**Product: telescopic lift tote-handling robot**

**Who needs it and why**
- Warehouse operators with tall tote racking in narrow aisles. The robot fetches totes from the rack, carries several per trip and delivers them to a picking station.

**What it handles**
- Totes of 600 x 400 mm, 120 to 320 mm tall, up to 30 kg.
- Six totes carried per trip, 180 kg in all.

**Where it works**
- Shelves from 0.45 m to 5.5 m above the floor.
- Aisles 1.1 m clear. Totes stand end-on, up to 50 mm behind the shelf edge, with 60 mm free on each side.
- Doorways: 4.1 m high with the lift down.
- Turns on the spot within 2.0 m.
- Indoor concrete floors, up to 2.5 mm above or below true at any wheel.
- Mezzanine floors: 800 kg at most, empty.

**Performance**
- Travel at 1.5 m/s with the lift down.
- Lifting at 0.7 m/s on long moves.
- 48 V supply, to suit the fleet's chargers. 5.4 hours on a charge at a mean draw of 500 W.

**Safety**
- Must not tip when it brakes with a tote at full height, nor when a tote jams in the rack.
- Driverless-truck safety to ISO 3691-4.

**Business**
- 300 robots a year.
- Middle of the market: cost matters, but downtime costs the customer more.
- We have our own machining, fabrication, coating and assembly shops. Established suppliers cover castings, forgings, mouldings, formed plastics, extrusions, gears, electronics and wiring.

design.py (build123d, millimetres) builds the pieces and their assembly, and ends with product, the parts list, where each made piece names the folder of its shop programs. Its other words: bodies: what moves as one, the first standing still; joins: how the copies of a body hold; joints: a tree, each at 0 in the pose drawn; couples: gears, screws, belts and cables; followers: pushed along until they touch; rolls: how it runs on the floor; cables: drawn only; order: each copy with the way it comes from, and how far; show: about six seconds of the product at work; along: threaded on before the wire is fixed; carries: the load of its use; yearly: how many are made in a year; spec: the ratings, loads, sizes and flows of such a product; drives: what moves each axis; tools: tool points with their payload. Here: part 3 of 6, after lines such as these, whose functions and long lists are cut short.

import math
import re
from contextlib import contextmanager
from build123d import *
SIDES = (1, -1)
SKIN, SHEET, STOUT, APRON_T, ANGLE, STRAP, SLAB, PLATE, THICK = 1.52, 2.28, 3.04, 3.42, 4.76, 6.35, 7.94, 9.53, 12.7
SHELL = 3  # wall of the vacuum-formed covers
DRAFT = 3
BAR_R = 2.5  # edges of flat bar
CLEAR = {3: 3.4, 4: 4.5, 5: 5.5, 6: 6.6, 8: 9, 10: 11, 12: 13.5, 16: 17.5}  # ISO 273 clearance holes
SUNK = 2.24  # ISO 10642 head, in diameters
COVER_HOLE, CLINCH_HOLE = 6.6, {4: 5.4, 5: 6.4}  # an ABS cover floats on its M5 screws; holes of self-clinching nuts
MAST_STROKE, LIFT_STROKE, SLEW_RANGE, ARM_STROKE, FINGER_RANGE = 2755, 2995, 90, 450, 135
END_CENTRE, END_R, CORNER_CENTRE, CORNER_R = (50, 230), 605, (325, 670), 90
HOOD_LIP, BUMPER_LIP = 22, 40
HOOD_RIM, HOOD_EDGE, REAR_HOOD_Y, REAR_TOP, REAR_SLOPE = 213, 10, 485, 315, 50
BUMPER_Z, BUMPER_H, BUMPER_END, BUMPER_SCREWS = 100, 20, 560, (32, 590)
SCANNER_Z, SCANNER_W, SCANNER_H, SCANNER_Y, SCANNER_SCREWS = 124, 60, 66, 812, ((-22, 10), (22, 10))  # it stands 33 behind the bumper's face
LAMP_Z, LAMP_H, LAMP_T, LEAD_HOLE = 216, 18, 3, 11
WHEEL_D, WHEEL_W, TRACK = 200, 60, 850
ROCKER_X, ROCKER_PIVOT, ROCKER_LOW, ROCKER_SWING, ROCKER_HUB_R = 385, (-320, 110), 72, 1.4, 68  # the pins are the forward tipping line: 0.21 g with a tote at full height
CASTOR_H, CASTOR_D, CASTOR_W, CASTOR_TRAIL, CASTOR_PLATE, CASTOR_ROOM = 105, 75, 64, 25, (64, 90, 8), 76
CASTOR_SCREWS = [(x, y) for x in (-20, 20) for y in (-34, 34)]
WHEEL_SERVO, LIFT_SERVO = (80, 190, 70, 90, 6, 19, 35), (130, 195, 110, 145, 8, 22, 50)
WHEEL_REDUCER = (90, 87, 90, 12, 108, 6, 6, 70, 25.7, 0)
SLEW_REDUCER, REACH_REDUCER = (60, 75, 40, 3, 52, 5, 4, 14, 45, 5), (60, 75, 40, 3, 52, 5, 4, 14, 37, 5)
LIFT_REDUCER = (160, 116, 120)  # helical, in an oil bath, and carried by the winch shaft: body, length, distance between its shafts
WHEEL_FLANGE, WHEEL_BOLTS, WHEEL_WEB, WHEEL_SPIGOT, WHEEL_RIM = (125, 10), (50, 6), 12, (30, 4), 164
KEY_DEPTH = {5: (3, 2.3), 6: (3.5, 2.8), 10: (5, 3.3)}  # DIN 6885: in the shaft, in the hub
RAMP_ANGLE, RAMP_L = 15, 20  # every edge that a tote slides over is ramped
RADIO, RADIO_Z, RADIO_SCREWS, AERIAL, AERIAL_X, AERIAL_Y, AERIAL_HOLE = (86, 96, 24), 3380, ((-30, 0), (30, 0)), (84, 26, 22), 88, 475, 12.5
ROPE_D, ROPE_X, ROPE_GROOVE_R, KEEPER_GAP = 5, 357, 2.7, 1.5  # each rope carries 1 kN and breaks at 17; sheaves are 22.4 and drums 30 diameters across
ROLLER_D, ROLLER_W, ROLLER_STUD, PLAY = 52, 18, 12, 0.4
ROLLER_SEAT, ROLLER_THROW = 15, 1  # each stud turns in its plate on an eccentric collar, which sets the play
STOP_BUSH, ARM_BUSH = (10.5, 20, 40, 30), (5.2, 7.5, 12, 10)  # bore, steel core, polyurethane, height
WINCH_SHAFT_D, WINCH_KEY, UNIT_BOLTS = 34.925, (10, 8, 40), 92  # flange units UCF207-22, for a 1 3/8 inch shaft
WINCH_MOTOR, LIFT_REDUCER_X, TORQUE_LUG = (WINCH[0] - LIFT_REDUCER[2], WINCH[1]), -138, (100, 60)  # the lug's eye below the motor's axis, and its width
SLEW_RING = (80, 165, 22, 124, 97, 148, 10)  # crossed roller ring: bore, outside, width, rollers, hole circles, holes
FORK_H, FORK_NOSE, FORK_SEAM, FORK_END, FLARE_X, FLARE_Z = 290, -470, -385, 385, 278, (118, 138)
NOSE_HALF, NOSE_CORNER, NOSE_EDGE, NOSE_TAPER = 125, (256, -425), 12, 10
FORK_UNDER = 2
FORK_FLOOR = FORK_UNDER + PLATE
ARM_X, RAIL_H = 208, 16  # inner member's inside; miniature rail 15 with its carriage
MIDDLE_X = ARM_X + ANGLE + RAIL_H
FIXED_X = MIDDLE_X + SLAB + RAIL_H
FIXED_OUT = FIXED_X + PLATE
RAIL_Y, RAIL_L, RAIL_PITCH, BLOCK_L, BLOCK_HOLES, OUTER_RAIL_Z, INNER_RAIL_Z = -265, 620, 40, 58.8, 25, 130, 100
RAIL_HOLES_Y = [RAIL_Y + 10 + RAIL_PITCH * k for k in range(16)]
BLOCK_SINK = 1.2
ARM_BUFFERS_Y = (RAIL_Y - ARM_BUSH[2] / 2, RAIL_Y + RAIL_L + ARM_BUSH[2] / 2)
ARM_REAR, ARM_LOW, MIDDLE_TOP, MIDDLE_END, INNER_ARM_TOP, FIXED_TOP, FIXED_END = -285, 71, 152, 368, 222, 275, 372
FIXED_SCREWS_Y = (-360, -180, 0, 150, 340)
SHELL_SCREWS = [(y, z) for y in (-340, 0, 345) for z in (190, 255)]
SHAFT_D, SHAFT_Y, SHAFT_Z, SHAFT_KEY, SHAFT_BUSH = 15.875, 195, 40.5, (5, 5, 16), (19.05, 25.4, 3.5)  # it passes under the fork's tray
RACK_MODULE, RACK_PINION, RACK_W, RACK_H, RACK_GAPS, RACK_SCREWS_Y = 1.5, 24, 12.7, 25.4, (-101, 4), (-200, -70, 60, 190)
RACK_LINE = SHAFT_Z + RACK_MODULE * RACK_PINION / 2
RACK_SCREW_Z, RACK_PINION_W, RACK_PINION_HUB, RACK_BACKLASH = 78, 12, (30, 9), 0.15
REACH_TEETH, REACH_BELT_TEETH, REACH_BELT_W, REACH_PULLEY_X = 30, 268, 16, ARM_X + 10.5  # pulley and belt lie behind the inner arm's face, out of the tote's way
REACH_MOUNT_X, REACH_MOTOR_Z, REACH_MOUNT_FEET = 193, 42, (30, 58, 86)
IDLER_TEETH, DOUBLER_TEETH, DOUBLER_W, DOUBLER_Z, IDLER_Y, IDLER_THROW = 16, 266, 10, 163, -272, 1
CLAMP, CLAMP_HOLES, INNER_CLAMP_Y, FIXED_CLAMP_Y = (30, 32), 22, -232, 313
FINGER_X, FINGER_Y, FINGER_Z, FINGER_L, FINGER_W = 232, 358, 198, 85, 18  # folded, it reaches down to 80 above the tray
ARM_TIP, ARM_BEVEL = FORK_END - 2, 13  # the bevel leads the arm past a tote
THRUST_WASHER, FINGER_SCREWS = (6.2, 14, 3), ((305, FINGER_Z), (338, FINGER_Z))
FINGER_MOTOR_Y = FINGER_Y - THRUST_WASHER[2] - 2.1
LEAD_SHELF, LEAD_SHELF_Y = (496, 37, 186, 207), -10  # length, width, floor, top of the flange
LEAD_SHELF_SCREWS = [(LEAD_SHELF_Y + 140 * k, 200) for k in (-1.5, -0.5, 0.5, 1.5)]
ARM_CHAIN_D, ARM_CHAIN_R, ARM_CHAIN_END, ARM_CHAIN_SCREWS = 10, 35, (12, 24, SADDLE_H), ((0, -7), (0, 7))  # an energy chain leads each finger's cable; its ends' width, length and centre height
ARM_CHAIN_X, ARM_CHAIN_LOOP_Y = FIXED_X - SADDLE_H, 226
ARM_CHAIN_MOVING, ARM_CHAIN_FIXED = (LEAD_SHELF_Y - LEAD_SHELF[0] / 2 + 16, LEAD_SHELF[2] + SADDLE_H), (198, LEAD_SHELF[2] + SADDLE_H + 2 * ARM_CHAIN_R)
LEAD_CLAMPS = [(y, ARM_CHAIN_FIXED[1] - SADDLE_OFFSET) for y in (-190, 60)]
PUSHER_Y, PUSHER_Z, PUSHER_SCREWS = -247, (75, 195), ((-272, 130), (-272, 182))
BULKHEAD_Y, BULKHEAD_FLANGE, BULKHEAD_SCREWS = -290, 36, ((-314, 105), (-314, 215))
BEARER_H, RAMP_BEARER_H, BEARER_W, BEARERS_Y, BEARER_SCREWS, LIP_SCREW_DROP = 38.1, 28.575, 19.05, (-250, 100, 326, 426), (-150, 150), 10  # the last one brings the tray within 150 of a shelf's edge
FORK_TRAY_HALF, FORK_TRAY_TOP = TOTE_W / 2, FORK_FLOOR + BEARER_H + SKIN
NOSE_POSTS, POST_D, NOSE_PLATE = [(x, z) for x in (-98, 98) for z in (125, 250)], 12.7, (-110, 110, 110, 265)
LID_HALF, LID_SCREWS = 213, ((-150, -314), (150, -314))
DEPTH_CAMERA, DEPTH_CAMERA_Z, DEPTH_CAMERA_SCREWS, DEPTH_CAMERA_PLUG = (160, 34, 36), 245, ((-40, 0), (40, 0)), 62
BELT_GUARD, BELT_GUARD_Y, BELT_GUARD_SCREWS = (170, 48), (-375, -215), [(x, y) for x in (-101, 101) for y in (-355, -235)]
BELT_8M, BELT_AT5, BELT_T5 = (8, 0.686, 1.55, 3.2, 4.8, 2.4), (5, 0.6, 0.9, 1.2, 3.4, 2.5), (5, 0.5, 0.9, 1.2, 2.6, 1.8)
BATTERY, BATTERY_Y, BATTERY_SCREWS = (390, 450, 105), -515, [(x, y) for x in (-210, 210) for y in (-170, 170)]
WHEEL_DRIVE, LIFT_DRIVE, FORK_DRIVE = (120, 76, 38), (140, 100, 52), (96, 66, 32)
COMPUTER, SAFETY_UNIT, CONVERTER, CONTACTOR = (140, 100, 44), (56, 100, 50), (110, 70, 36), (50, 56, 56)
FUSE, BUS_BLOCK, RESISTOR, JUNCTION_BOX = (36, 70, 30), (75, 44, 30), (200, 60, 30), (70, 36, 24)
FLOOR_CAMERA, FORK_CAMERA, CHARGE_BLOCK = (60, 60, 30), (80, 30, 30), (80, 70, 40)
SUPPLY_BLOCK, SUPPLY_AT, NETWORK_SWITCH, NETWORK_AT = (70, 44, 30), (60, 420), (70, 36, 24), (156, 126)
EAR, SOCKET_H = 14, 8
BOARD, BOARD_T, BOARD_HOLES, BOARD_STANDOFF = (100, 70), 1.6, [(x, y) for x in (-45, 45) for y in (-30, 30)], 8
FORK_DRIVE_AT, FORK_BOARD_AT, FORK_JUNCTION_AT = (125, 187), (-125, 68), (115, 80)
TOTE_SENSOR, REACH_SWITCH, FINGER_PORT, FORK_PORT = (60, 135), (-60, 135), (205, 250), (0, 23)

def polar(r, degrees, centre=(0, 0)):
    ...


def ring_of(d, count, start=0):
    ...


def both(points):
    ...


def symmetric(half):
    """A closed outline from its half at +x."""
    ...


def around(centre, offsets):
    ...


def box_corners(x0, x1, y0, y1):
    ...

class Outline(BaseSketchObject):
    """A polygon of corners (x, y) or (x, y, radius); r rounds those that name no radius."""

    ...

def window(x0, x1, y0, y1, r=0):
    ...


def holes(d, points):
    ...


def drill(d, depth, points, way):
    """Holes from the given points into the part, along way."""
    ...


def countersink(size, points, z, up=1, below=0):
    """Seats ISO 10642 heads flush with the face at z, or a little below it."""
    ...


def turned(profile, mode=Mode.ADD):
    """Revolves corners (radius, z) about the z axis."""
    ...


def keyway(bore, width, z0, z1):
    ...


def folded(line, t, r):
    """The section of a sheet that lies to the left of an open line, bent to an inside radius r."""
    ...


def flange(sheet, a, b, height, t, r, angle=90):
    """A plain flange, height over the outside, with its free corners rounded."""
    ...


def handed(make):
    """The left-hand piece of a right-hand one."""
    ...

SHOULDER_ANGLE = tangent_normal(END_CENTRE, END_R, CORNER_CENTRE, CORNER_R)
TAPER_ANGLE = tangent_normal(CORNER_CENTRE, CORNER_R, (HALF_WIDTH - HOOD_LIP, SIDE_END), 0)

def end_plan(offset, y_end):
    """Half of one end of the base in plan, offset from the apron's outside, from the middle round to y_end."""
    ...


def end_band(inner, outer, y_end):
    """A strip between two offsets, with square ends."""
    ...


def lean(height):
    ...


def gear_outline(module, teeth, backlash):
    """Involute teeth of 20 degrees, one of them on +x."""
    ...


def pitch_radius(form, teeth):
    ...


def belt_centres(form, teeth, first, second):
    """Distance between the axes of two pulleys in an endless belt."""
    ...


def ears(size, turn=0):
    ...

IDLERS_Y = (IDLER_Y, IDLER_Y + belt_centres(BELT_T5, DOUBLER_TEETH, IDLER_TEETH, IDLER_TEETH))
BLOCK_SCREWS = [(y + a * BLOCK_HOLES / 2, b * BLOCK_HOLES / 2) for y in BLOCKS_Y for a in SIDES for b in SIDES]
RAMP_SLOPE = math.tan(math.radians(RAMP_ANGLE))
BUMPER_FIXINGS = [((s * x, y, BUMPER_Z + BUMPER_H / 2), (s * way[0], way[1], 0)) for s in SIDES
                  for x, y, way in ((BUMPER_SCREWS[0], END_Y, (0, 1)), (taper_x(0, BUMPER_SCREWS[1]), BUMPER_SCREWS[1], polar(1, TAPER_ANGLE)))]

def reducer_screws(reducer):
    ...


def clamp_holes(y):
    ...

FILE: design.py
def make_right_fixed_arm():
    """Drawn across y and z; its outer face is the top."""
    with BuildPart() as arm:
        with BuildSketch():
            Outline([(FORK_SEAM + 10, FORK_FLOOR), (FIXED_END, FORK_FLOOR), (FIXED_END, FIXED_TOP, 10), (FORK_SEAM + 10, FIXED_TOP, 10)])
            holes(3, [(y, OUTER_RAIL_Z) for y in RAIL_HOLES_Y])
            holes(5, [*SHELL_SCREWS, *BULKHEAD_SCREWS, *LEAD_CLAMPS, *[(y, OUTER_RAIL_Z) for y in ARM_BUFFERS_Y]])
            holes(SHAFT_BUSH[0], [(SHAFT_Y, SHAFT_Z)])
            for y0, y1 in ((-280, -30), (30, 285)):
                window(y0, y1, 170, FIXED_TOP - 32, 15)
            for y0, y1 in ((-250, -30), (30, 140)):
                window(y0, y1, 45, 100, 15)
        extrude(amount=PLATE)
        countersink(4, clamp_holes(FIXED_CLAMP_Y), PLATE)
        countersink(3, [(ARM_CHAIN_FIXED[0] + y, ARM_CHAIN_FIXED[1]) for _, y in ARM_CHAIN_SCREWS], PLATE)
        drill(5, 16, [(y, FORK_FLOOR, PLATE / 2) for y in FIXED_SCREWS_Y], (0, 1, 0))
    return arm.part


def flipped(make, t):
    """The other hand of a plate: the same outline, countersunk from its other face."""
    with BuildPart() as plate:
        add(make().mirror(Plane.XY.offset(t / 2)))
    return plate.part


def make_left_fixed_arm():
    return flipped(make_right_fixed_arm, PLATE)


def make_left_middle_arm():
    """Its inner face is the top."""
    with BuildPart() as arm:
        with BuildSketch():
            Outline(box_corners(ARM_REAR, MIDDLE_END, ARM_LOW, MIDDLE_TOP), 4)
            holes(3, [(y, INNER_RAIL_Z) for y in RAIL_HOLES_Y])
            holes(5, [(y, INNER_RAIL_Z) for y in ARM_BUFFERS_Y])
            for y in (-70, 70, 210):
                window(y, y + 120, INNER_RAIL_Z + 16, MIDDLE_TOP - 12, 10)
        extrude(amount=SLAB)
        countersink(3, around((0, OUTER_RAIL_Z), BLOCK_SCREWS), SLAB, below=BLOCK_SINK)
        countersink(4, [(y, RACK_SCREW_Z) for y in RACK_SCREWS_Y], SLAB)
        drill(5, 14, [(y - IDLER_THROW, MIDDLE_TOP, SLAB / 2) for y in IDLERS_Y], (0, -1, 0))
    return arm.part


def make_right_middle_arm():
    return flipped(make_left_middle_arm, SLAB)

def make_left_inner_arm():
    """Its inner face is the top. The finger folds into the slot, whose front edge takes the pull."""
    swing = math.radians(FINGER_RANGE)
    slot, seat = (FINGER_Y - 0.5, FINGER_Y + SLAB + 0.2), FINGER_Z + (FINGER_X - ARM_X) / math.tan(swing) - FINGER_W / 2 / math.sin(swing)
    with BuildPart() as arm:
        with BuildSketch():
            Outline([(ARM_REAR, ARM_LOW, 4), (ARM_TIP, ARM_LOW, 15), (ARM_TIP, INNER_ARM_TOP, 6), (slot[1], INNER_ARM_TOP, 1), (slot[1], seat - 0.3), (slot[0], seat - 0.3),
                     (slot[0], INNER_ARM_TOP, 1), (ARM_REAR, INNER_ARM_TOP, 4)])
            holes(4, PUSHER_SCREWS)
            holes(3, [*FINGER_SCREWS, *LEAD_SHELF_SCREWS])
            for y in (-180, -20, 140):
                window(y, y + 135, 128, INNER_ARM_TOP - 34, 15)
        extrude(amount=ANGLE)
        with BuildSketch(Plane.XZ):
            Outline([(ARM_TIP - ARM_BEVEL, ANGLE), (ARM_TIP, ANGLE - ARM_BEVEL * RAMP_SLOPE), (ARM_TIP, ANGLE)])
        extrude(amount=-INNER_ARM_TOP, mode=Mode.SUBTRACT)
        countersink(3, around((0, INNER_RAIL_Z), BLOCK_SCREWS), ANGLE)
        countersink(4, clamp_holes(INNER_CLAMP_Y), ANGLE)
    return arm.part


def make_right_inner_arm():
    return flipped(make_left_inner_arm, ANGLE)


RACK_PITCH = math.pi * RACK_MODULE
RACK_ENDS = ((RACK_GAPS[0] - 0.5) * RACK_PITCH, (RACK_GAPS[1] + 0.5) * RACK_PITCH)


def make_rack():
    """Along x, teeth up; the origin lies on the pitch line, in the gap that the pinion fills when the arms are in."""
    slope, half = math.tan(math.radians(20)), RACK_PITCH / 4 + RACK_BACKLASH / 2
    tip, root = RACK_MODULE, -1.25 * RACK_MODULE
    gap = [(-half - tip * slope, tip), (-half - root * slope, root), (half + root * slope, root), (half + tip * slope, tip)]
    teeth = [(k * RACK_PITCH + x, z) for k in range(RACK_GAPS[0], RACK_GAPS[1] + 1) for x, z in gap]
    with BuildPart() as rack:
        with BuildSketch(Plane.XZ):
            Outline([(RACK_ENDS[0], tip - RACK_H), (RACK_ENDS[0], tip), *teeth, (RACK_ENDS[1], tip), (RACK_ENDS[1], tip - RACK_H)])
        extrude(amount=RACK_W / 2, both=True)
        drill(4, RACK_W, [(y - SHAFT_Y, -RACK_W / 2, RACK_LINE - RACK_SCREW_Z) for y in RACK_SCREWS_Y], (0, 1, 0))
    return rack.part


def make_rack_pinion():
    hub, bore, length = RACK_PINION_HUB[0] / 2, SHAFT_D / 2, RACK_PINION_W + RACK_PINION_HUB[1]
    with BuildPart() as pinion:
        extrude(gear_outline(RACK_MODULE, RACK_PINION, RACK_BACKLASH), RACK_PINION_W, dir=(0, 0, 1))
        turned([(0, RACK_PINION_W), (hub, RACK_PINION_W), (hub, length - 0.5), (hub - 0.5, length), (0, length)])
        turned([(0, 0), (bore + 0.5, 0), (bore, 0.5), (bore, length - 0.5), (bore + 0.5, length), (0, length)], Mode.SUBTRACT)
        keyway(SHAFT_D, SHAFT_KEY[0], 0, length)
        drill(4, hub, [(-hub, 0, (RACK_PINION_W + length) / 2)], (1, 0, 0))
    return pinion.part


PINION_X = MIDDLE_X + SLAB + RACK_W / 2 + RACK_PINION_W / 2
SHAFT_KEYS_X = (-(PINION_X - 11), REACH_PULLEY_X, PINION_X - 11)


def make_cross_shaft():
    """Bright bar; it lies along x with its keyways up."""
    with BuildPart() as shaft:
        Cylinder(SHAFT_D / 2, 2 * FIXED_OUT, rotation=(0, 90, 0))
        with BuildSketch(Plane.XY.offset(SHAFT_D / 2 - KEY_DEPTH[SHAFT_KEY[0]][0])):
            with Locations(*[(x, 0) for x in SHAFT_KEYS_X]):
                SlotOverall(SHAFT_KEY[2], SHAFT_KEY[0])
        extrude(amount=SHAFT_KEY[1], mode=Mode.SUBTRACT)
    return shaft.part


def make_reach_mount():
    tail = REACH_MOUNT_FEET[-1] + 9
    with BuildPart() as mount:
        with BuildSketch():
            Outline([(-34, FORK_FLOOR), (tail, FORK_FLOOR), (tail, FORK_FLOOR + 24, 6), (34, REACH_MOTOR_Z + 32, 8), (-34, REACH_MOTOR_Z + 32, 8)])
            holes(REACH_REDUCER[2] + 0.3, [(0, REACH_MOTOR_Z)])
            holes(CLEAR[5], around((0, REACH_MOTOR_Z), reducer_screws(REACH_REDUCER)))
        extrude(amount=PLATE)
        drill(5, 14, [(y, FORK_FLOOR, PLATE / 2) for y in REACH_MOUNT_FEET], (0, 1, 0))
    return mount.part


def make_clamp_spacer():
    with BuildPart() as spacer:
        with BuildSketch():
            RectangleRounded(*CLAMP, 3)
            holes(CLEAR[4], [(0, s * CLAMP_HOLES / 2) for s in SIDES])
        extrude(amount=STRAP)
    return spacer.part


def make_finger():
    """Points along +y from the motor's shaft."""
    r = FINGER_W / 2
    with BuildPart() as finger:
        with BuildSketch():
            Outline([(-r, -r, 6), (r, -r, 6), (r, FINGER_L, 8), (-r, FINGER_L, 8)])
            holes(6, [(0, 0)])
        extrude(amount=SLAB)
        drill(3, r, [(0, -r, SLAB / 2)], (0, 1, 0))
    return finger.part


def make_finger_bracket():
    """About the motor's axis, which runs along y; one piece for both arms."""
    x, y = ARM_X + ANGLE - FINGER_X, FINGER_MOTOR_Y + SHEET
    with BuildPart() as bracket:
        with BuildSketch():
            Outline(folded([(16, y), (x, y), (x, FINGER_SCREWS[0][0] - 10)], SHEET, 2))
        extrude(amount=16, both=True)
        drill(16.2, SHEET, [(0, y, 0)], (0, -1, 0))
        drill(CLEAR[3], SHEET, [(0, y, s * 12) for s in SIDES], (0, -1, 0))
        drill(CLEAR[3], SHEET, [(x, v, 0) for v, _ in FINGER_SCREWS], (1, 0, 0))
    return bracket.part


def make_lead_shelf():
    """About its middle; a finger's energy chain is screwed to its rear end and rolls along it. One piece for both arms."""
    (length, width, floor, top), x = LEAD_SHELF, ARM_X + ANGLE
    with BuildPart() as shelf:
        with BuildSketch(Plane.XZ):
            Outline(folded([(x, top), (x, floor - SKIN), (x + width, floor - SKIN)], SKIN, 2))
        extrude(amount=length / 2, both=True)
        drill(CLEAR[3], SKIN, [(x, y - LEAD_SHELF_Y, z) for y, z in LEAD_SHELF_SCREWS], (1, 0, 0))
        drill(CLEAR[3], SKIN, [(*p, floor) for s in SIDES for p in around((ARM_CHAIN_X, s * (ARM_CHAIN_MOVING[0] - LEAD_SHELF_Y)), ARM_CHAIN_SCREWS)], (0, 0, -1))
    return shelf.part


def make_pusher():
    back = ARM_REAR + 2
    with BuildPart() as pusher:
        with BuildSketch(Plane.XY.offset(PUSHER_Z[0])):
            Outline(folded([(ARM_X, back), (ARM_X, PUSHER_Y), (-ARM_X, PUSHER_Y), (-ARM_X, back)], SHEET, 3))
        extrude(amount=PUSHER_Z[1] - PUSHER_Z[0])
        for s in SIDES:
            drill(CLEAR[4], SHEET, [(s * ARM_X, y, z) for y, z in PUSHER_SCREWS], (-s, 0, 0))
        drill(24, SHEET, [(TOTE_SENSOR[0], PUSHER_Y, TOTE_SENSOR[1])], (0, -1, 0))
    return pusher.part


BULKHEAD = Plane.XZ.offset(-BULKHEAD_Y)
BULKHEAD_NUTS = both(around(FORK_DRIVE_AT, ears(FORK_DRIVE))) + around(FORK_JUNCTION_AT, ears(JUNCTION_BOX)) + around(NETWORK_AT, ears(NETWORK_SWITCH))


def make_bulkhead():
    r = 4
    half, top, belt = FIXED_X - STOUT - r, FORK_H - SKIN - STOUT - r, REACH_PULLEY_X - 16
    low, high = BULKHEAD_SCREWS[0][1] - 22, BULKHEAD_SCREWS[1][1] + 22
    with BuildPart() as wall:
        with BuildSketch(BULKHEAD):
            Outline(symmetric([(belt, FORK_FLOOR + 0.5, 2), (belt, low - 8, 5), (half - 4, low - 8), (half - 4, low), (half, low), (half, high), (half - 4, high), (half - 4, top - 8, 4),
                               (LID_HALF - 10, top - 8), (LID_HALF - 10, top)]))
            holes(CLEAR[5], NOSE_POSTS)
            holes(12, [TOTE_SENSOR, REACH_SWITCH])
            holes(LEAD_HOLE, both([FINGER_PORT]))
            holes(20, [(DEPTH_CAMERA_PLUG, DEPTH_CAMERA_Z)])
            holes(CLEAR[4], around((0, DEPTH_CAMERA_Z), DEPTH_CAMERA_SCREWS))
            window(-60, 60, 0, FORK_PORT[1] + 16, 5)
            holes(CLINCH_HOLE[4], BULKHEAD_NUTS)
            holes(3, around(FORK_BOARD_AT, BOARD_HOLES))
        extrude(amount=STOUT)
        for a, b in (((half, high), (half, low)), ((-half, low), (-half, high)), ((10 - LID_HALF, top), (LID_HALF - 10, top))):
            flange(BULKHEAD, a, b, BULKHEAD_FLANGE, STOUT, r)
        for s in SIDES:
            drill(CLEAR[5], STOUT, [(s * FIXED_X, y, z) for y, z in BULKHEAD_SCREWS], (-s, 0, 0))
        drill(CLINCH_HOLE[5], STOUT, [(*p, FORK_H - SKIN) for p in LID_SCREWS], (0, 0, -1))
    return wall.part


POST_L = BULKHEAD_Y - STOUT - FORK_NOSE - SHELL - ANGLE


def make_nose_plate():
    """Bonded into the nose shell; the posts hold it."""
    with BuildPart() as plate:
        with BuildSketch():
            Outline(box_corners(*NOSE_PLATE), 6)
            window(NOSE_PLATE[0] + 28, NOSE_PLATE[1] - 28, NOSE_PLATE[2] + 28, NOSE_PLATE[3] - 28, 10)
        extrude(amount=ANGLE)
        countersink(5, NOSE_POSTS, ANGLE)
    return plate.part


def make_nose_post():
    with BuildPart() as post:
        Cylinder(POST_D / 2, POST_L, align=(Align.CENTER, Align.CENTER, Align.MIN))
        drill(5, 16, [(0, 0, 0)], (0, 0, 1))
        drill(5, 16, [(0, 0, POST_L)], (0, 0, -1))
    return post.part


def make_tray_bearer(high=BEARER_H):
    with BuildPart() as bearer:
        with BuildSketch(Plane.YZ):
            RectangleRounded(BEARER_W, high, BAR_R, align=(Align.CENTER, Align.MIN))
        extrude(amount=FORK_TRAY_HALF - 10, both=True)
        drill(5, 16, [(x, 0, 0) for x in BEARER_SCREWS], (0, 0, 1))
        drill(4, BEARER_W, both([(FORK_TRAY_HALF - 80, -BEARER_W / 2, high - LIP_SCREW_DROP)]), (0, 1, 0))
        drill(17, BEARER_W, [(x, -BEARER_W / 2, FORK_PORT[1] - FORK_FLOOR) for x in (-24, 0, 24, 48)], (0, 1, 0))  # cable ways
    return bearer.part


def make_ramp_bearer():
    return make_tray_bearer(RAMP_BEARER_H)


TRAY_ENDS = (BEARERS_Y[0] - BEARER_W / 2, BEARERS_Y[3] + BEARER_W / 2)
LIP_SCREWS_Z = [FORK_FLOOR + high - LIP_SCREW_DROP for high in (BEARER_H, RAMP_BEARER_H)]


def make_fork_tray():
    """Its open end slopes down over the lower bearer."""
    (rear, end), top = TRAY_ENDS, FORK_TRAY_TOP - SKIN
    low = FORK_FLOOR + RAMP_BEARER_H - BAR_R * (1 - math.tan(math.radians(45 - RAMP_ANGLE / 2)))
    with BuildPart() as tray:
        with BuildSketch(Plane.YZ):
            Outline(folded([(rear, LIP_SCREWS_Z[0] - 6), (rear, top), (end - (top - low) / RAMP_SLOPE, top), (end, low), (end, LIP_SCREWS_Z[1] - 6)], SKIN, BAR_R))
        extrude(amount=FORK_TRAY_HALF, both=True)
        for y, z, way in zip(TRAY_ENDS, LIP_SCREWS_Z, (-1, 1)):
            drill(CLEAR[4], SKIN, both([(FORK_TRAY_HALF - 80, y, z)]), (0, way, 0))
    return tray.part


def make_belt_guard():
    half, low, brim = BELT_GUARD[0] / 2, FORK_UNDER - BELT_GUARD[1], BELT_GUARD_SCREWS[-1][0] + 8
    with BuildPart() as guard:
        with BuildSketch(Plane.XZ.offset(-BELT_GUARD_Y[1])):
            Outline(folded([(-brim, FORK_UNDER - SKIN), (-half, FORK_UNDER - SKIN), (-half, low), (half, low), (half, FORK_UNDER - SKIN), (brim, FORK_UNDER - SKIN)], SKIN, 2))
        extrude(amount=BELT_GUARD_Y[1] - BELT_GUARD_Y[0])
        drill(CLEAR[4], SKIN, [(*p, FORK_UNDER) for p in BELT_GUARD_SCREWS], (0, 0, -1))
    return guard.part


# ---------------------------------------------------------------- fork housing

def nose_body(wall=0):
    """Flat in front, with a wide facet and a cut corner to each side; a little wider below than above."""
    (corner, facet), past, (slope, rise) = NOSE_CORNER, FORK_SEAM + 20, polar(1, 90 - DRAFT)
    with BuildPart() as body:
        for z, narrower in ((-10, 0), (FORK_H + 10, NOSE_TAPER)):
            with BuildSketch(Plane.XY.offset(z)):
                Outline(symmetric([(NOSE_HALF - narrower, FORK_NOSE, 30), (corner - narrower, facet, 22), (FLARE_X + 10 - narrower, past)]))
                if wall:
                    offset(amount=-wall, kind=Kind.INTERSECTION)
        loft(ruled=True)
        split(bisect_by=Plane((0, FORK_SEAM, wall - 6), z_dir=(0, slope, rise)))
        split(bisect_by=Plane((0, FORK_SEAM, FORK_H + 4 - wall), z_dir=(0, slope, -rise)))
        fillet([e for e in body.edges() if e.bounding_box().size.Z < 20 and e.center().Y < FORK_SEAM], NOSE_EDGE - wall)
    return body.part


def make_nose_shell():
    with BuildPart() as shell:
        add(nose_body())
        add(nose_body(SHELL), mode=Mode.SUBTRACT)
        split(bisect_by=Plane.XZ.offset(-FORK_SEAM))
    return shell.part


SHELL_LIP_X = LID_HALF + 2


def side_shell_section(past=0):
    """Across x and z: the return along the top, the upright wall, and the flare below it."""
    x = FIXED_OUT + SHELL
    return folded([(FLARE_X, -past), (FLARE_X, FLARE_Z[0]), (x, FLARE_Z[1]), (x, FORK_H - lean(x - SHELL_LIP_X)), (SHELL_LIP_X - past, FORK_H + lean(past))], SHELL, 8)


def make_right_side_shell():
    with BuildPart() as shell:
        with BuildSketch(Plane.XZ.offset(-FORK_END)):
            Outline(side_shell_section())
        extrude(amount=FORK_END - FORK_SEAM - 1)
        drill(COVER_HOLE, SHELL, [(FIXED_OUT, y, z) for y, z in SHELL_SCREWS], (1, 0, 0))
    return shell.part


def make_left_side_shell():
    return handed(make_right_side_shell)


def make_nose_lid():
    with BuildPart() as lid:
        with BuildSketch():
            Outline(box_corners(-LID_HALF, LID_HALF, FORK_SEAM + 1, BULKHEAD_Y), 3)
            holes(CLEAR[5], LID_SCREWS)
        extrude(amount=SKIN)
    return lid.part


# ---------------------------------------------------------------- standard parts

CAP_HEAD = {3: (5.5, 2.5), 4: (7, 3), 5: (8.5, 4), 6: (10, 5), 8: (13, 6), 10: (16, 8), 12: (18, 10)}  # ISO 4762: head, key
BUTTON_HEAD = {3: (5.7, 2), 4: (7.6, 2.5), 5: (9.5, 3), 8: (14, 5)}  # ISO 7380: head, key
ACROSS_FLATS, PIN_WASHER = {10: 16, 12: 18}, (10.5, 25, 4)  # heavy washer DIN 7349
UPRIGHT = (Align.CENTER, Align.CENTER, Align.MIN)


def hexagon(across, z0, z1, mode=Mode.ADD):
    with BuildSketch(Plane.XY.offset(z0)) as flats:
        RegularPolygon(across / 2, 6, major_radius=False)
    extrude(flats.sketch, z1 - z0, mode=mode)


def block(length, width, z0, z1, r=0, at=(0, 0), mode=Mode.ADD):
    with BuildSketch(Plane.XY.offset(z0)) as plan:
        Outline(around(at, box_corners(-length / 2, length / 2, -width / 2, width / 2)), r)
    extrude(plan.sketch, z1 - z0, mode=mode)


def rod(d, z0, z1, mode=Mode.ADD):
    with Locations((0, 0, z0)):
        Cylinder(d / 2, z1 - z0, align=UPRIGHT, mode=mode)


def shank(d, length):
    tip = min(0.12 * d, 0.6)
    return [(0, -length), (d / 2 - tip, -length), (d / 2, tip - length)]


def make_cap_screw(d, length):
    head, key = CAP_HEAD[d]
    with BuildPart() as screw:
        turned([*shank(d, length), (d / 2, 0), (head / 2, 0), (head / 2, 0.9 * d), (head / 2 - 0.1 * d, d), (0, d)])
        hexagon(key, 0.45 * d, d, Mode.SUBTRACT)
    return screw.part


def make_button_screw(d, length):
    (head, key), high = BUTTON_HEAD[d], 0.55 * d
    with BuildPart() as screw:
        turned([*shank(d, length), (d / 2, 0), (head / 2, 0), (head / 2, 0.15 * high), (0.45 * head, 0.4 * high), (0.62 * key, high), (0, high)])
        hexagon(key, 0.3 * high, high, Mode.SUBTRACT)
    return screw.part


def make_countersunk_screw(d, length):
    with BuildPart() as screw:
        turned([*shank(d, length), (d / 2, (1 - SUNK) * d / 2), (SUNK * d / 2, 0), (0, 0)])
        hexagon(BUTTON_HEAD[d][1], -0.4 * d, 0, Mode.SUBTRACT)
    return screw.part


def make_set_screw(d, length):
    with BuildPart() as screw:
        turned([*shank(d, length), (d / 2, 0), (0, 0)])
        hexagon(d / 2, -0.4 * length, 0, Mode.SUBTRACT)
    return screw.part


def make_hexagon_bolt(d, length):
    with BuildPart() as bolt:
        turned([*shank(d, length), (d / 2, 0), (0, 0)])
        hexagon(ACROSS_FLATS[d], 0, {10: 6.4, 12: 7.5}[d])
    return bolt.part


def make_nut(d, high):
    with BuildPart() as nut:
        hexagon(ACROSS_FLATS[d], 0, high)
        rod(d, 0, high, Mode.SUBTRACT)
    return nut.part


def make_lock_nut():
    """ISO 7040 M10."""
    with BuildPart() as nut:
        hexagon(ACROSS_FLATS[10], 0, 8.4)
        turned([(0, 8.4), (7.5, 8.4), (7.5, 10.3), (6.4, 11.4), (0, 11.4)])
        rod(10, 0, 11.4, Mode.SUBTRACT)
    return nut.part


FLANGE_NUT = (26, 13.8)  # DIN 6927 M12: flange and height


def make_flange_lock_nut():
    d, high = FLANGE_NUT
    with BuildPart() as nut:
        turned([(0, 0), (d / 2, 0), (d / 2, 1.8), (ACROSS_FLATS[12] / 2 - 0.5, 3.6), (0, 3.6)])
        hexagon(ACROSS_FLATS[12], 0, high)
        rod(12, 0, high, Mode.SUBTRACT)
    return nut.part


def make_spring_pin(d, length):
    with BuildPart() as pin:
        turned([(0.31 * d, -length), (0.42 * d, -length), (d / 2, 0.2 * d - length), (d / 2, -0.2 * d), (0.42 * d, 0), (0.31 * d, 0)])
        block(0.12 * d, d, -length, 0, at=(0, -d / 2), mode=Mode.SUBTRACT)
    return pin.part


def make_sleeve(bore, outside, length):
    with BuildPart() as sleeve:
        turned(box_corners(bore / 2, outside / 2, 0, length))
    return sleeve.part


def make_clinch_nut(d, body):
    with BuildPart() as nut:
        turned([(d / 2, -0.9), (CLINCH_HOLE[d] / 2, -0.9), (CLINCH_HOLE[d] / 2, 0), (body / 2, 0), (body / 2, 2), (d / 2, 2)])
    return nut.part


def make_bush_rubber(bush):
    """Bonded on its steel core, which stands a little proud at both ends."""
    _, core, outside, high = bush
    with BuildPart() as rubber:
        turned(box_corners(core / 2, outside / 2, 0.5, high - 0.5))
    return rubber.part


def make_key(width, high, length):
    with BuildPart() as key:
        with BuildSketch():
            SlotOverall(length, width)
        extrude(amount=high)
    return key.part


def make_circlip(groove, t, width):
    """DIN 471 for a positive width, DIN 472 for a negative one."""
    r = groove / 2
    lugs = [polar(r + 0.75 * width, -90 + s * 17) for s in SIDES]
    with BuildPart() as clip:
        with BuildSketch():
            Circle(max(r, r + width))
            Circle(min(r, r + width), mode=Mode.SUBTRACT)
            with Locations(*lugs):
                Circle(0.7 * abs(width))
            window(-0.12 * r, 0.12 * r, -2 * r, 0)
            holes(0.6 * abs(width), lugs)
        extrude(amount=t)
    return clip.part


def make_flanged_bush(bore, outside, length, flange_d, flange_t):
    with BuildPart() as bush:
        turned([(bore / 2, -flange_t), (flange_d / 2, -flange_t), (flange_d / 2, 0), (outside / 2, 0), (outside / 2, length - 0.5), (outside / 2 - 0.3, length), (bore / 2, length)])
    return bush.part


def make_buffer(d, high, stud, stud_length):
    with BuildPart() as buffer:
        turned([*shank(stud, stud_length), (stud / 2, 0), (d / 2, 0), (d / 2, high), (0, high)])
    return buffer.part


def make_standoff(d, across, high):
    with BuildPart() as standoff:
        hexagon(across, 0, high)
        rod(d, -2 * d, 0)
        rod(d, high - 2 * d, high, Mode.SUBTRACT)
    return standoff.part


# ---------------------------------------------------------------- bought drives

MOTOR_FLANGE, MOTOR_PILOT, ADAPTER, FRONT_WALL, GAP, PLUG, ANGLED_PLUG, GLAND_PITCH = 10, 3, 22, 14, 0.05, (18, 8), 26, 14
MOTOR_KEYS, HUB_SCREW_Z = {14: 5, 19: 6, 22: 6}, 14


def motor_screws(servo):
    return ring_of(servo[3], 4, 45)


def rotor_profile(servo, room=0):
    """Magnet core, brake disc and encoder disc on one shaft."""
    frame, length, shaft = servo[0], servo[1], servo[5] / 2 + room
    profile = [(0, 6 - length - room)]
    for r, z0, z1 in ((0.22, 0.95, 0.93), (0.36, 0.78, 0.74), (0.25, 0.6, 0.14)):
        r, z0, z1 = r * frame + 10 * room, -z0 * length - 4 * room, -z1 * length + 4 * room
        profile += [(shaft, z0), (r, z0), (r, z1), (shaft, z1)]
    return [profile[0], (shaft, profile[0][1]), *profile[1:], (shaft, servo[6]), (0, servo[6])]


def shaft_key(d, width, z0, z1):
    block(d / 2 + KEY_DEPTH[width][1] - 0.3, width - 0.04, z0, z1, at=(d / 4 + KEY_DEPTH[width][1] / 2 - 0.15, 0))


def make_motor(servo):
    """The flange lies on z = 0; one socket at the rear takes power, brake and encoder."""
    frame, length, pilot, circle, screw = servo[:5]
    notch = circle / math.sqrt(8) - CAP_HEAD[screw][0] / 2 - 1
    with BuildPart() as motor:
        block(frame, frame, -MOTOR_FLANGE, 0, 5)
        for size in ((frame, 2 * notch), (2 * notch, frame)):
            block(*size, -0.85 * length, -MOTOR_FLANGE, 2)
        rod(frame - 4, -length, -0.85 * length)
        rod(pilot, 0, MOTOR_PILOT)
        if servo is LIFT_SERVO:
            block(4 * GLAND_PITCH + 8, ANGLED_PLUG, -length - ANGLED_PLUG, -length, 4, at=(0, frame / 4))  # terminal box: three phases, and encoder with brake
        else:
            with Locations((0, frame / 4)):
                rod(PLUG[0], -length - PLUG[1], -length)
        drill(CLEAR[screw], MOTOR_FLANGE, [(*p, 0) for p in motor_screws(servo)], (0, 0, -1))
        turned(rotor_profile(servo, GAP), Mode.SUBTRACT)
    return motor.part


def make_rotor(servo):
    with BuildPart() as rotor:
        turned(rotor_profile(servo))
        shaft_key(servo[5], MOTOR_KEYS[servo[5]], 8, servo[6] - 2)
    return rotor.part


def reducer_inside(reducer, servo):
    """Diameter and end of the input hub, diameters of the planet carrier and of the output's journal."""
    return servo[5] + 16, servo[6] + 4 - reducer[1], 0.8 * reducer[0] - 8, reducer[7] + (6 if reducer[9] else 0)


def make_reducer(reducer, servo):
    """The mounting face lies on z = 0, the motor's flange at the other end."""
    body, length, pilot, pilot_h, _, screw = reducer[:6]
    hub, hub_end, carrier, journal = reducer_inside(reducer, servo)
    with BuildPart() as housing:
        rod(body, -length, 0)
        rod(pilot, 0, pilot_h)
        block(servo[0], servo[0], -length, ADAPTER - length, 5)
        if reducer is WHEEL_REDUCER:
            rod(WHEEL_FLANGE[0], -WHEEL_FLANGE[1], 0)
        for d, z0, z1 in ((servo[2], -length, MOTOR_PILOT + 0.5 - length), (hub, -length, hub_end), (carrier, hub_end, -FRONT_WALL), (journal, -FRONT_WALL, pilot_h)):
            rod(d + 2 * GAP, z0, z1, Mode.SUBTRACT)
        drill(screw, FRONT_WALL - 1, [(*p, 0) for p in reducer_screws(reducer)], (0, 0, -1))
        drill(servo[4], ADAPTER - 6, [(*p, -length) for p in motor_screws(servo)], (0, 0, 1))
        drill(7, body, [(0, 0, HUB_SCREW_Z - length)], (-1, 0, 0))  # the key reaches the hub's screw
    return housing.part


def input_hub(length, servo):
    """Keyed and screwed on the motor's shaft."""
    hub, hub_end, start = servo[5] + 16, servo[6] + 4 - length, MOTOR_PILOT + 1 - length
    rod(hub, start, hub_end)
    rod(servo[5], hub_end, hub_end + 12)
    rod(servo[5], start, hub_end - 3, Mode.SUBTRACT)
    keyway(servo[5], MOTOR_KEYS[servo[5]], start, hub_end - 3)
    drill(5, hub, [(0, 0, HUB_SCREW_Z - length)], (-1, 0, 0))


def make_reducer_input(reducer, servo):
    with BuildPart() as sun:
        input_hub(reducer[1], servo)
    return sun.part


def make_reducer_output(reducer, servo):
    shaft, end, key = reducer[7:]
    _, hub_end, carrier, journal = reducer_inside(reducer, servo)
    with BuildPart() as output:
        rod(carrier, hub_end + 0.2, -FRONT_WALL - 0.2)
        rod(servo[5] + 2 * GAP, hub_end, hub_end + 12.5, Mode.SUBTRACT)
        rod(journal, -FRONT_WALL - 0.2, reducer[3] + 1)
        rod(shaft, 0, end)
        if key:
            shaft_key(shaft, key, end - 20, end - 2)
        if reducer is WHEEL_REDUCER:
            rod(WHEEL_SPIGOT[0], end, end + WHEEL_SPIGOT[1])
            drill(8, 16, [(*p, end) for p in ring_of(*WHEEL_BOLTS)], (0, 0, -1))
    return output.part


HOLLOW_SHAFT_D, HOLLOW_COLLAR, LIFT_GEARS, LIFT_GEARS_Z, WINDING_HEXAGON = 55, 18, (96, 144), (-50, -20), (17, 20)


def make_lift_reducer():
    """About its input, with the motor's flange at the far end; the hollow shaft lies toward -y, the torque lug toward +x."""
    (body, length, centres), frame, (eye, wide) = LIFT_REDUCER, LIFT_SERVO[0], TORQUE_LUG
    with BuildPart() as housing:
        with BuildSketch():
            Outline([(frame / 2, frame / 2, 12), (-frame / 2, frame / 2, 12), (-frame / 2, -centres), (frame / 2, -centres)])
            with Locations((0, -centres)):
                Circle(body / 2)
        extrude(amount=-length)
        with BuildSketch(Plane.XY.offset(-2)):
            Outline([(0, -wide / 2), (eye + wide / 2, -wide / 2, 25), (eye + wide / 2, wide / 2, 25), (0, wide / 2)])
            holes(STOP_BUSH[2], [(eye, 0)])
        extrude(amount=4 - STOP_BUSH[3])
        for d, z0, z1 in ((LIFT_SERVO[2], -length, MOTOR_PILOT + 0.5 - length), (LIFT_SERVO[5] + 16, -length, LIFT_GEARS_Z[0]), (LIFT_SERVO[5], -length, 0)):
            rod(d + 2 * GAP, z0, z1, Mode.SUBTRACT)
        for y, d in zip((0, -centres), LIFT_GEARS):
            with Locations((0, y)):
                rod(d + 4, LIFT_GEARS_Z[0] - 0.2, LIFT_GEARS_Z[1] + 0.2, Mode.SUBTRACT)
        drill(HOLLOW_SHAFT_D + 2 * GAP, length, [(0, -centres, 0)], (0, 0, -1))
        drill(LIFT_SERVO[4], ADAPTER - 6, [(*p, -length) for p in motor_screws(LIFT_SERVO)], (0, 0, 1))
        drill(7, frame, [(0, 0, HUB_SCREW_Z - length)], (-1, 0, 0))  # the key reaches the hub's screw
    return housing.part


def make_lift_reducer_input():
    """With the brake released, a spanner on its free end winds the hoist."""
    with BuildPart() as pinion:
        input_hub(LIFT_REDUCER[1], LIFT_SERVO)
        rod(LIFT_GEARS[0] - 4 * GAP, *LIFT_GEARS_Z)
        rod(LIFT_SERVO[5], LIFT_GEARS_Z[1], 2)
        hexagon(WINDING_HEXAGON[0], 2, WINDING_HEXAGON[1])
    return pinion.part


HOLLOW_SCREW_Z = -LIFT_REDUCER[1] - HOLLOW_COLLAR / 2


def make_lift_reducer_output():
    end = -LIFT_REDUCER[1] - HOLLOW_COLLAR
    with BuildPart() as wheel:
        rod(HOLLOW_SHAFT_D, end, 2)
        rod(LIFT_GEARS[1], *LIFT_GEARS_Z)
        rod(WINCH_SHAFT_D, end, 2, Mode.SUBTRACT)
        keyway(WINCH_SHAFT_D, WINCH_KEY[0], end, 2)
        drill(8, HOLLOW_SHAFT_D, [(0, 0, HOLLOW_SCREW_Z)], (-1, 0, 0))
    return wheel.part


WHEEL_SEAT = ROCKER_X - THICK + WHEEL_REDUCER[8]
WHEEL_FACES = (TRACK / 2 - WHEEL_W / 2 - WHEEL_SEAT, TRACK / 2 + WHEEL_W / 2 - WHEEL_SEAT)


def make_wheel_hub():
    (near, far), rim, bore = WHEEL_FACES, WHEEL_RIM / 2, WHEEL_SPIGOT[0] / 2 + GAP
    with BuildPart() as hub:
        turned([(bore, 0), (rim - 12, 0), (rim - 10, near), (rim, near), (rim, far), (rim - 10, far), (rim - 14, WHEEL_WEB, 8), (bore, WHEEL_WEB)])
        drill(CLEAR[8], WHEEL_WEB, [(*p, 0) for p in ring_of(*WHEEL_BOLTS)], (0, 0, 1))
    return hub.part


def make_tyre():
    near, far = WHEEL_FACES
    with BuildPart() as tyre:
        turned([(WHEEL_RIM / 2, near), (WHEEL_D / 2, near, 6), (WHEEL_D / 2, far, 6), (WHEEL_RIM / 2, far)])
    return tyre.part


CASTOR_RACE, CASTOR_AXLE, CASTOR_BLADE = (CASTOR_H - 20, 44), 14, 12


def castor_race(room=0):
    z, d = CASTOR_RACE
    return [(0, z - room), (d / 2 + room, z - room), (d / 2 + room, z + 3 - room), (d / 2 + 4 + room, z + 7), (d / 2 + room, z + 11 + room), (0, z + 11 + room)]


def make_castor_plate():
    """A castor's pieces stand on the floor, about the swivel's axis."""
    under = CASTOR_H - CASTOR_PLATE[2]
    with BuildPart() as plate:
        block(*CASTOR_PLATE[:2], under, CASTOR_H, 8)
        rod(CASTOR_PLATE[0] - 4, CASTOR_RACE[0] + 0.2, under)
        turned(castor_race(GAP), Mode.SUBTRACT)
        drill(8, CASTOR_PLATE[2], [(*p, under) for p in CASTOR_SCREWS], (0, 0, 1))
    return plate.part


def make_castor_fork():
    z, axle = CASTOR_RACE[0], (CASTOR_TRAIL, CASTOR_D / 2)
    with BuildPart() as fork:
        turned(castor_race())
        rod(CASTOR_PLATE[0] - 4, z - 7, z)
        with BuildSketch(Plane.YZ):
            Outline([(-24, z - 7), (axle[0] - 14, axle[1] - 15, 12), (axle[0] + 17, axle[1] - 15, 12), (28, z - 7)])
            holes(CASTOR_AXLE + 2 * GAP, [axle])
        extrude(amount=CASTOR_BLADE / 2, both=True)
    return fork.part


def make_castor_wheel():
    """Twin wheels on one axle, along z."""
    r, inner, outer = CASTOR_D / 2, CASTOR_BLADE / 2 + 0.3, CASTOR_W / 2
    half = [(CASTOR_AXLE / 2, inner), (r, inner, 3), (r, outer, 4), (r - 12, outer), (r - 14, outer - 4), (0, outer - 4)]
    with BuildPart() as wheel:
        turned(half + [(p[0], -p[1], *p[2:]) for p in half[::-1]])
    return wheel.part


UNIT_FLANGE, UNIT_HOUSING, UNIT_RING, UNIT_GRUB_Z = (117, 16), (90, 34), (WINCH_SHAFT_D, 46.1, 1.5, 44.4), 38.5


def make_flange_unit():
    with BuildPart() as housing:
        block(UNIT_FLANGE[0], UNIT_FLANGE[0], 0, UNIT_FLANGE[1], (UNIT_FLANGE[0] - UNIT_BOLTS) / 2)
        turned([(0, UNIT_FLANGE[1]), (UNIT_HOUSING[0] / 2, UNIT_FLANGE[1]), (UNIT_HOUSING[0] / 2 - 3.5, UNIT_HOUSING[1]), (0, UNIT_HOUSING[1])])
        rod(UNIT_RING[1] + 2 * GAP, 0, UNIT_HOUSING[1], Mode.SUBTRACT)
        for d, z0, z1 in ((98, 0, 6), (68, 6, 9), (68, 29, UNIT_HOUSING[1])):
            rod(d, z0, z1, Mode.SUBTRACT)
        drill(14, UNIT_FLANGE[1], [(*p, 0) for p in ring_of(UNIT_BOLTS * math.sqrt(2), 4, 45)], (0, 0, 1))
    return housing.part


def make_flange_unit_ring():
    bore, outside, z0, z1 = UNIT_RING
    with BuildPart() as ring:
        turned(box_corners(bore / 2, outside / 2, z0, z1))
        drill(6, outside / 2, [(0, 0, UNIT_GRUB_Z)], (-1, 0, 0))
    return ring.part


ROLLER_COLLAR, ROLLER_JOURNAL, ROLLER_SHANK, ECCENTRIC_L = 2, 22, 29, 11


def make_roller_stud():
    """z = 0 bears on the plate."""
    r, end = ROLLER_JOURNAL / 2, ROLLER_COLLAR + ROLLER_W
    with BuildPart() as stud:
        turned([*shank(ROLLER_STUD, ROLLER_SHANK), (ROLLER_STUD / 2, 0), (r + 3, 0), (r + 3, ROLLER_COLLAR - 0.1), (r, ROLLER_COLLAR - 0.1), (r, end + 0.1), (r + 3, end + 0.1), (r + 3, end + 1.5), (0, end + 1.5)])
        with Locations((-ROLLER_THROW, 0)):
            rod(ROLLER_SEAT - 0.03, -ECCENTRIC_L, 0)
        hexagon(8, end - 5, end + 1.5, Mode.SUBTRACT)
    return stud.part

def make_track_roller():
    with BuildPart() as roller:
        turned([(ROLLER_JOURNAL / 2 + GAP, ROLLER_COLLAR), (ROLLER_D / 2, ROLLER_COLLAR, 1.5), (ROLLER_D / 2, ROLLER_COLLAR + ROLLER_W, 1.5), (ROLLER_JOURNAL / 2 + GAP, ROLLER_COLLAR + ROLLER_W)])
    return roller.part


TERMINAL_THREAD, TERMINAL_SWAGE = (-45, 25), (12.5, 70)


def make_rope_terminal():
    """z = 0 is the top of the anchor."""
    (low, high), (d, top) = TERMINAL_THREAD, TERMINAL_SWAGE
    with BuildPart() as terminal:
        turned([*shank(10, -low), (5, high), (d / 2, high + 2), (d / 2, top - 3), (ROPE_D / 2 + 1, top), (0, top)])
    return terminal.part


def slew_track(side):
    r, half, middle = SLEW_RING[3] / 2 + side * 0.25, 6.2, SLEW_RING[2] / 2
    return [(r, SLEW_RING[2]), (r, middle + half), (r + side * half, middle), (r, middle - half), (r, 0)]


def make_slew_outer_ring():
    """Its counterbores face down."""
    with BuildPart() as ring:
        turned([*slew_track(1), (SLEW_RING[1] / 2, 0, 1), (SLEW_RING[1] / 2, SLEW_RING[2], 1)])
        for d, depth in ((CLEAR[5], SLEW_RING[2]), (9.5, RING_SINK)):
            drill(d, depth, [(*p, 0) for p in ring_of(SLEW_RING[5], SLEW_RING[6])], (0, 0, 1))
    return ring.part


def make_slew_inner_ring():
    with BuildPart() as ring:
        turned([*slew_track(-1), (SLEW_RING[0] / 2, 0, 0.6), (SLEW_RING[0] / 2, SLEW_RING[2], 0.6)])
        drill(5, SLEW_RING[2], [(*p, 0) for p in ring_of(SLEW_RING[4], SLEW_RING[6])], (0, 0, 1))
    return ring.part


RING_SINK, RAIL_SEAT = 5.4, 5.5


def rail_section(room=0):
    w, waist = 7.5 + room, 6.3 + room
    return symmetric([(w, 0), (w, 4.5), (waist, 5.8), (waist, 6.8), (w, 8), (w, 10 + room)])


def make_rail():
    """It runs along x, in the fork's y."""
    with BuildPart() as rail:
        with BuildSketch(Plane.YZ.offset(RAIL_Y)):
            Outline(rail_section())
        extrude(amount=RAIL_L)
        drill(3.5, RAIL_SEAT, [(y, 0, 0) for y in RAIL_HOLES_Y], (0, 0, 1))
        drill(6, RAIL_SEAT, [(y, 0, RAIL_SEAT) for y in RAIL_HOLES_Y], (0, 0, 1))
    return rail.part


RAIL_BLOCK_HOLES = [(a * BLOCK_HOLES / 2, b * BLOCK_HOLES / 2) for a in SIDES for b in SIDES]


def make_rail_block():
    with BuildPart() as carriage:
        block(43.4, 32, 4, RAIL_H)
        block(BLOCK_L, 31, 4, RAIL_H - 0.6)
        with BuildSketch(Plane.YZ):
            Outline(rail_section(2 * GAP))
        extrude(amount=BLOCK_L, both=True, mode=Mode.SUBTRACT)
        drill(3, 4, [(*p, RAIL_H) for p in RAIL_BLOCK_HOLES], (0, 0, -1))
    return carriage.part


def toothed_rim(form, teeth, width):
    """A flanged rim about z = 0, with a groove on +y."""
    (pitch, land, _, depth, wide, narrow), r = form, pitch_radius(form, teeth) - form[1]
    at = lambda k, along, down: polar(r - down, 90 + 360 * k / teeth + math.degrees(along / (r + land)))
    groove = ((-wide / 2 - 0.15, 0), (-narrow / 2 - 0.2, depth + 0.2), (narrow / 2 + 0.2, depth + 0.2), (wide / 2 + 0.15, 0))
    with BuildSketch() as rim:
        Outline([at(k, *corner) for k in range(teeth) for corner in groove])
    extrude(rim.sketch, width / 2 + 0.5, both=True)
    for s in SIDES:
        turned(box_corners(0, r + 0.35 * pitch, s * (width / 2 + 0.5), s * (width / 2 + 1.5)))


def make_timing_pulley(form, teeth, width, bore, key):
    """Its keyway lies on +x, its set screw on -y, at the foot of a groove."""
    with BuildPart() as pulley:
        toothed_rim(form, teeth, width)
        rod(bore, -width, width, Mode.SUBTRACT)
        keyway(bore, key, -width, width)
        drill(4, pitch_radius(form, teeth), [(0, 0, 0)], (0, -1, 0))
    return pulley.part


IDLER_HUB = (10, MIDDLE_TOP - DOUBLER_Z, DOUBLER_W / 2 + 3)


def make_idler():
    with BuildPart() as idler:
        toothed_rim(BELT_T5, IDLER_TEETH, DOUBLER_W)
        rod(IDLER_HUB[0] + 2 * GAP, -DOUBLER_W, DOUBLER_W, Mode.SUBTRACT)
    return idler.part


def make_idler_hub():
    """Eccentric: turned on its screw, it sets the belt."""
    (d, low, high), face = IDLER_HUB, DOUBLER_W / 2 + 1.6
    with BuildPart() as hub:
        turned([(0, low), (d / 2 + 1, low), (d / 2 + 1, -face), (d / 2, -face), (d / 2, face), (d / 2 + 1, face), (d / 2 + 1, high), (0, high)])
        drill(5.2, high - low, [(0, -IDLER_THROW, low)], (0, 0, 1))
    return hub.part


def belt_point(r1, r2, centres, along, inward):
    """A point beside the pitch line of a belt round the origin and (0, -centres), measured from its top."""
    tilt = math.asin((r1 - r2) / centres)
    first, run, second = r1 * (math.pi / 2 + tilt), centres * math.cos(tilt), r2 * (math.pi / 2 - tilt)
    half = first + run + second
    along = (along + half) % (2 * half) - half
    s = abs(along)
    if s <= first:
        x, y = polar(r1 - inward, 90 - math.degrees(s / r1))
    elif s <= first + run:
        x, y = polar(s - first, -90 - math.degrees(tilt), polar(r1 - inward, -math.degrees(tilt)))
    else:
        x, y = polar(r2 - inward, math.degrees((half - s) / r2) - 90, (0, -centres))
    return math.copysign(x, along), y


def make_belt(form, teeth, width, first, second):
    pitch, land, back, depth, wide, narrow = form
    r1, r2, centres = pitch_radius(form, first), pitch_radius(form, second), belt_centres(form, teeth, first, second)
    tooth = ((-wide / 2, land), (-narrow / 2, land + depth), (narrow / 2, land + depth), (wide / 2, land))
    tilt = math.degrees(math.asin((r1 - r2) / centres))
    near, far = both([polar(r1 + back, -tilt)]), both([polar(r2 + back, -tilt, (0, -centres))])
    with BuildPart() as belt:
        with BuildSketch():
            with BuildLine():
                ThreePointArc(near[0], (0, r1 + back), near[1])
                ThreePointArc(far[0], (0, -centres - r2 - back), far[1])
                for ends in zip(near, far):
                    Line(*ends)
            make_face()
            Outline([belt_point(r1, r2, centres, k * pitch + along, inward) for k in range(teeth) for along, inward in tooth], mode=Mode.SUBTRACT)
        extrude(amount=width / 2, both=True)
    return belt.part


BELT_CLAMP_T = 7


def make_belt_clamp():
    """z = 0 lies on the spacer; the belt runs along x, its teeth in the grooves and its back squeezed by a tenth."""
    pitch, land, back, depth, wide, narrow = BELT_T5
    crest, floor = land + back - 0.1, land + back + depth + 0.1
    with BuildPart() as clamp:
        block(*CLAMP, 0, BELT_CLAMP_T, 3)
        block(CLAMP[0], DOUBLER_W + 0.4, 0, crest, mode=Mode.SUBTRACT)
        with BuildSketch(Plane.XZ):
            for k in range(-3, 4):
                Outline(around((k * pitch, 0), symmetric([(wide / 2 + 0.15, crest), (narrow / 2 + 0.1, floor)])))
        extrude(amount=DOUBLER_W / 2 + 0.2, both=True, mode=Mode.SUBTRACT)
        drill(4, BELT_CLAMP_T, [(0, s * CLAMP_HOLES / 2, 0) for s in SIDES], (0, 0, 1))
    return clamp.part


FINGER_MOTOR = (28, 33, 83, 24)  # diameter, gearbox, length with the encoder, bolt circle


def make_finger_motor():
    d, gearbox, length, circle = FINGER_MOTOR
    with BuildPart() as motor:
        turned([(0, -length), (d / 2 - 2, -length), (d / 2 - 2, 12 - length), (d / 2 - 0.2, 12 - length), (d / 2 - 0.2, -gearbox), (d / 2, -gearbox), (d / 2, 0), (8, 0), (8, 2),
                (3 + GAP, 2), (3 + GAP, -10), (0, -10)])
        drill(3, 5, [(*p, 0) for p in ring_of(circle, 2, 90)], (0, 0, -1))
    return motor.part


def make_finger_shaft():
    with BuildPart() as shaft:
        turned([(0, -9.9), (3, -9.9), (3, 15.6), (2.6, 16), (0, 16)])
        block(8, 2, 4, 16, at=(0, -3.5), mode=Mode.SUBTRACT)
    return shaft.part


# ---------------------------------------------------------------- bought electrics

UNITS = {  # size, sockets and cooling fins of each boxed unit
    "Fuse holder": (FUSE, 2, 0), "Contactor": (CONTACTOR, 4, 0), "Bus block": (BUS_BLOCK, 10, 0), "Converter": (CONVERTER, 2, 8),
    "Computer": (COMPUTER, 6, 10), "Safety controller": (SAFETY_UNIT, 8, 0), "Lift drive": (LIFT_DRIVE, 8, 10), "Wheel drive": (WHEEL_DRIVE, 6, 9),
    "Fork drive": (FORK_DRIVE, 2, 7), "Braking resistor": (RESISTOR, 2, 14), "Junction box": (JUNCTION_BOX, 8, 0), "Floor camera": (FLOOR_CAMERA, 0, 0),
    "Tote camera": (FORK_CAMERA, 0, 0), "Charging contacts": (CHARGE_BLOCK, 0, 0), "Supply block": (SUPPLY_BLOCK, 6, 0), "Network switch": (NETWORK_SWITCH, 4, 0)}
EAR_T, BATTERY_FLANGE, SIDE_SOCKET = 3, 4, 2
SIDE_SOCKETS = {"Tote camera": [(-24, 7)], "Floor camera": [(0, 15)], "Charging contacts": [(-12, 20), (12, 20)]}  # x and z on the face toward -y
BATTERY_PLUGS = [(x, BATTERY[1] / 2, 85) for x in (-165, 15, -124, -112, 140, 70)]  # plus, minus, two for charging, auxiliary, signals


def socket_rows(size, count):
    columns = (count + 1) // 2
    return [(0, 0)] if count == 1 else [(size[0] * ((k + 0.5) / columns - 0.5), s * (size[1] / 2 - 9)) for s in (-1, 1) for k in range(columns)]


def make_unit(name):
    size, sockets, fins = UNITS[name]
    (length, width, high), socket = size, 16 if name in ("Lift drive", "Wheel drive") else 12
    with BuildPart() as unit:
        block(length + 2 * EAR, min(width, 30), 0, EAR_T, 4)
        block(length, width, 0, high, 3)
        for k in range(fins):
            block(length / fins / 2, width - 40, high - 10, high, at=(length * ((k + 0.5) / fins - 0.5), 0), mode=Mode.SUBTRACT)
        for at in socket_rows(size, sockets):
            block(socket, socket, high, high + SOCKET_H, at=at)
        for x, z in SIDE_SOCKETS.get(name, []):
            block(12, 2 * SIDE_SOCKET, z - 6, z + 6, at=(x, -width / 2))
        drill(CLEAR[4], EAR_T, [(*p, 0) for p in ears(size)], (0, 0, 1))
        if name == "Floor camera":
            rod(36, -6, 0)
        if name in ("Tote camera", "Charging contacts"):  # lens and lamp, or the two contacts
            drill(0.6 * high, 2, both([(length / 4, width / 2, high / 2)]), (0, -1, 0))
    return unit.part


def make_battery():
    length, width, high = BATTERY
    with BuildPart() as battery:
        block(2 * BATTERY_SCREWS[-1][0] + 28, width - 60, 0, BATTERY_FLANGE, 5)
        block(length, width, 0, high, 10)
        for x, y, z in BATTERY_PLUGS:
            block(24, 2 * SOCKET_H, z - 12, z + 12, at=(x, y))
        drill(CLEAR[8], BATTERY_FLANGE, [(*p, 0) for p in BATTERY_SCREWS], (0, 0, 1))
    return battery.part


def make_scanner():
    base = 0.45 * SCANNER_H
    with BuildPart() as scanner:
        block(SCANNER_W, SCANNER_W, 0, base, 6)
        turned([(0, base), (24, base), (27, SCANNER_H - 5), (28, SCANNER_H - 5), (28, SCANNER_H, 2), (0, SCANNER_H)])
        block(14, 2 * SOCKET_H, 8, 22, at=(0, -SCANNER_W / 2))
        drill(4, 10, [(*p, 0) for p in SCANNER_SCREWS], (0, 0, 1))
    return scanner.part


def make_bumper_edge():
    with BuildPart() as edge:
        with BuildSketch(Plane.XY.offset(BUMPER_Z)):
            Outline(end_band(0, BUMPER_LIP, BUMPER_END))
        extrude(amount=BUMPER_H)
        outer = Wire(Outline(symmetric(end_plan(BUMPER_LIP, BUMPER_END)[::-1]), mode=Mode.PRIVATE).edges())
        fillet([e for e in edge.edges() if e.bounding_box().size.Z < 0.01 and (e @ 0.5).Y > BUMPER_END + 1
                and outer.distance_to(((e @ 0.5).X, (e @ 0.5).Y, 0)) < 0.01], 0.4 * BUMPER_H)
        for at, way in BUMPER_FIXINGS:
            drill(5, 12, [at], way)
    return edge.part


def make_corner_lamp():
    """About the corner's axis, and even about +x."""
    r = lambda z: CORNER_R + HOOD_LIP - lean(z - HOOD_RIM)
    low, high, sweep_angle = LAMP_Z, LAMP_Z + LAMP_H, SHOULDER_ANGLE - TAPER_ANGLE
    with BuildPart() as lamp:
        with BuildSketch(Plane.XZ.rotated((0, 0, -sweep_angle / 2))):
            Outline([(r(low), low), (r(low) + LAMP_T, low, 2), (r(high) + LAMP_T, high, 2), (r(high), high)])
        revolve(axis=Axis.Z, revolution_arc=sweep_angle)
    return lamp.part


def make_radio():
    with BuildPart() as radio:
        block(*RADIO[:2], 0, RADIO[2], 8)
        fillet(radio.edges().group_by(Axis.Z)[-1], 3)
        block(22, 12, -SOCKET_H, 0)
        drill(4, 10, [(*p, 0) for p in RADIO_SCREWS], (0, 0, 1))
    return radio.part


def make_aerial():
    with BuildPart() as aerial:
        with BuildSketch():
            SlotOverall(*AERIAL[:2])
        extrude(amount=AERIAL[2], taper=8)
        fillet(aerial.edges().group_by(Axis.Z)[-1], 6)
        rod(12, -16, 0)
    return aerial.part
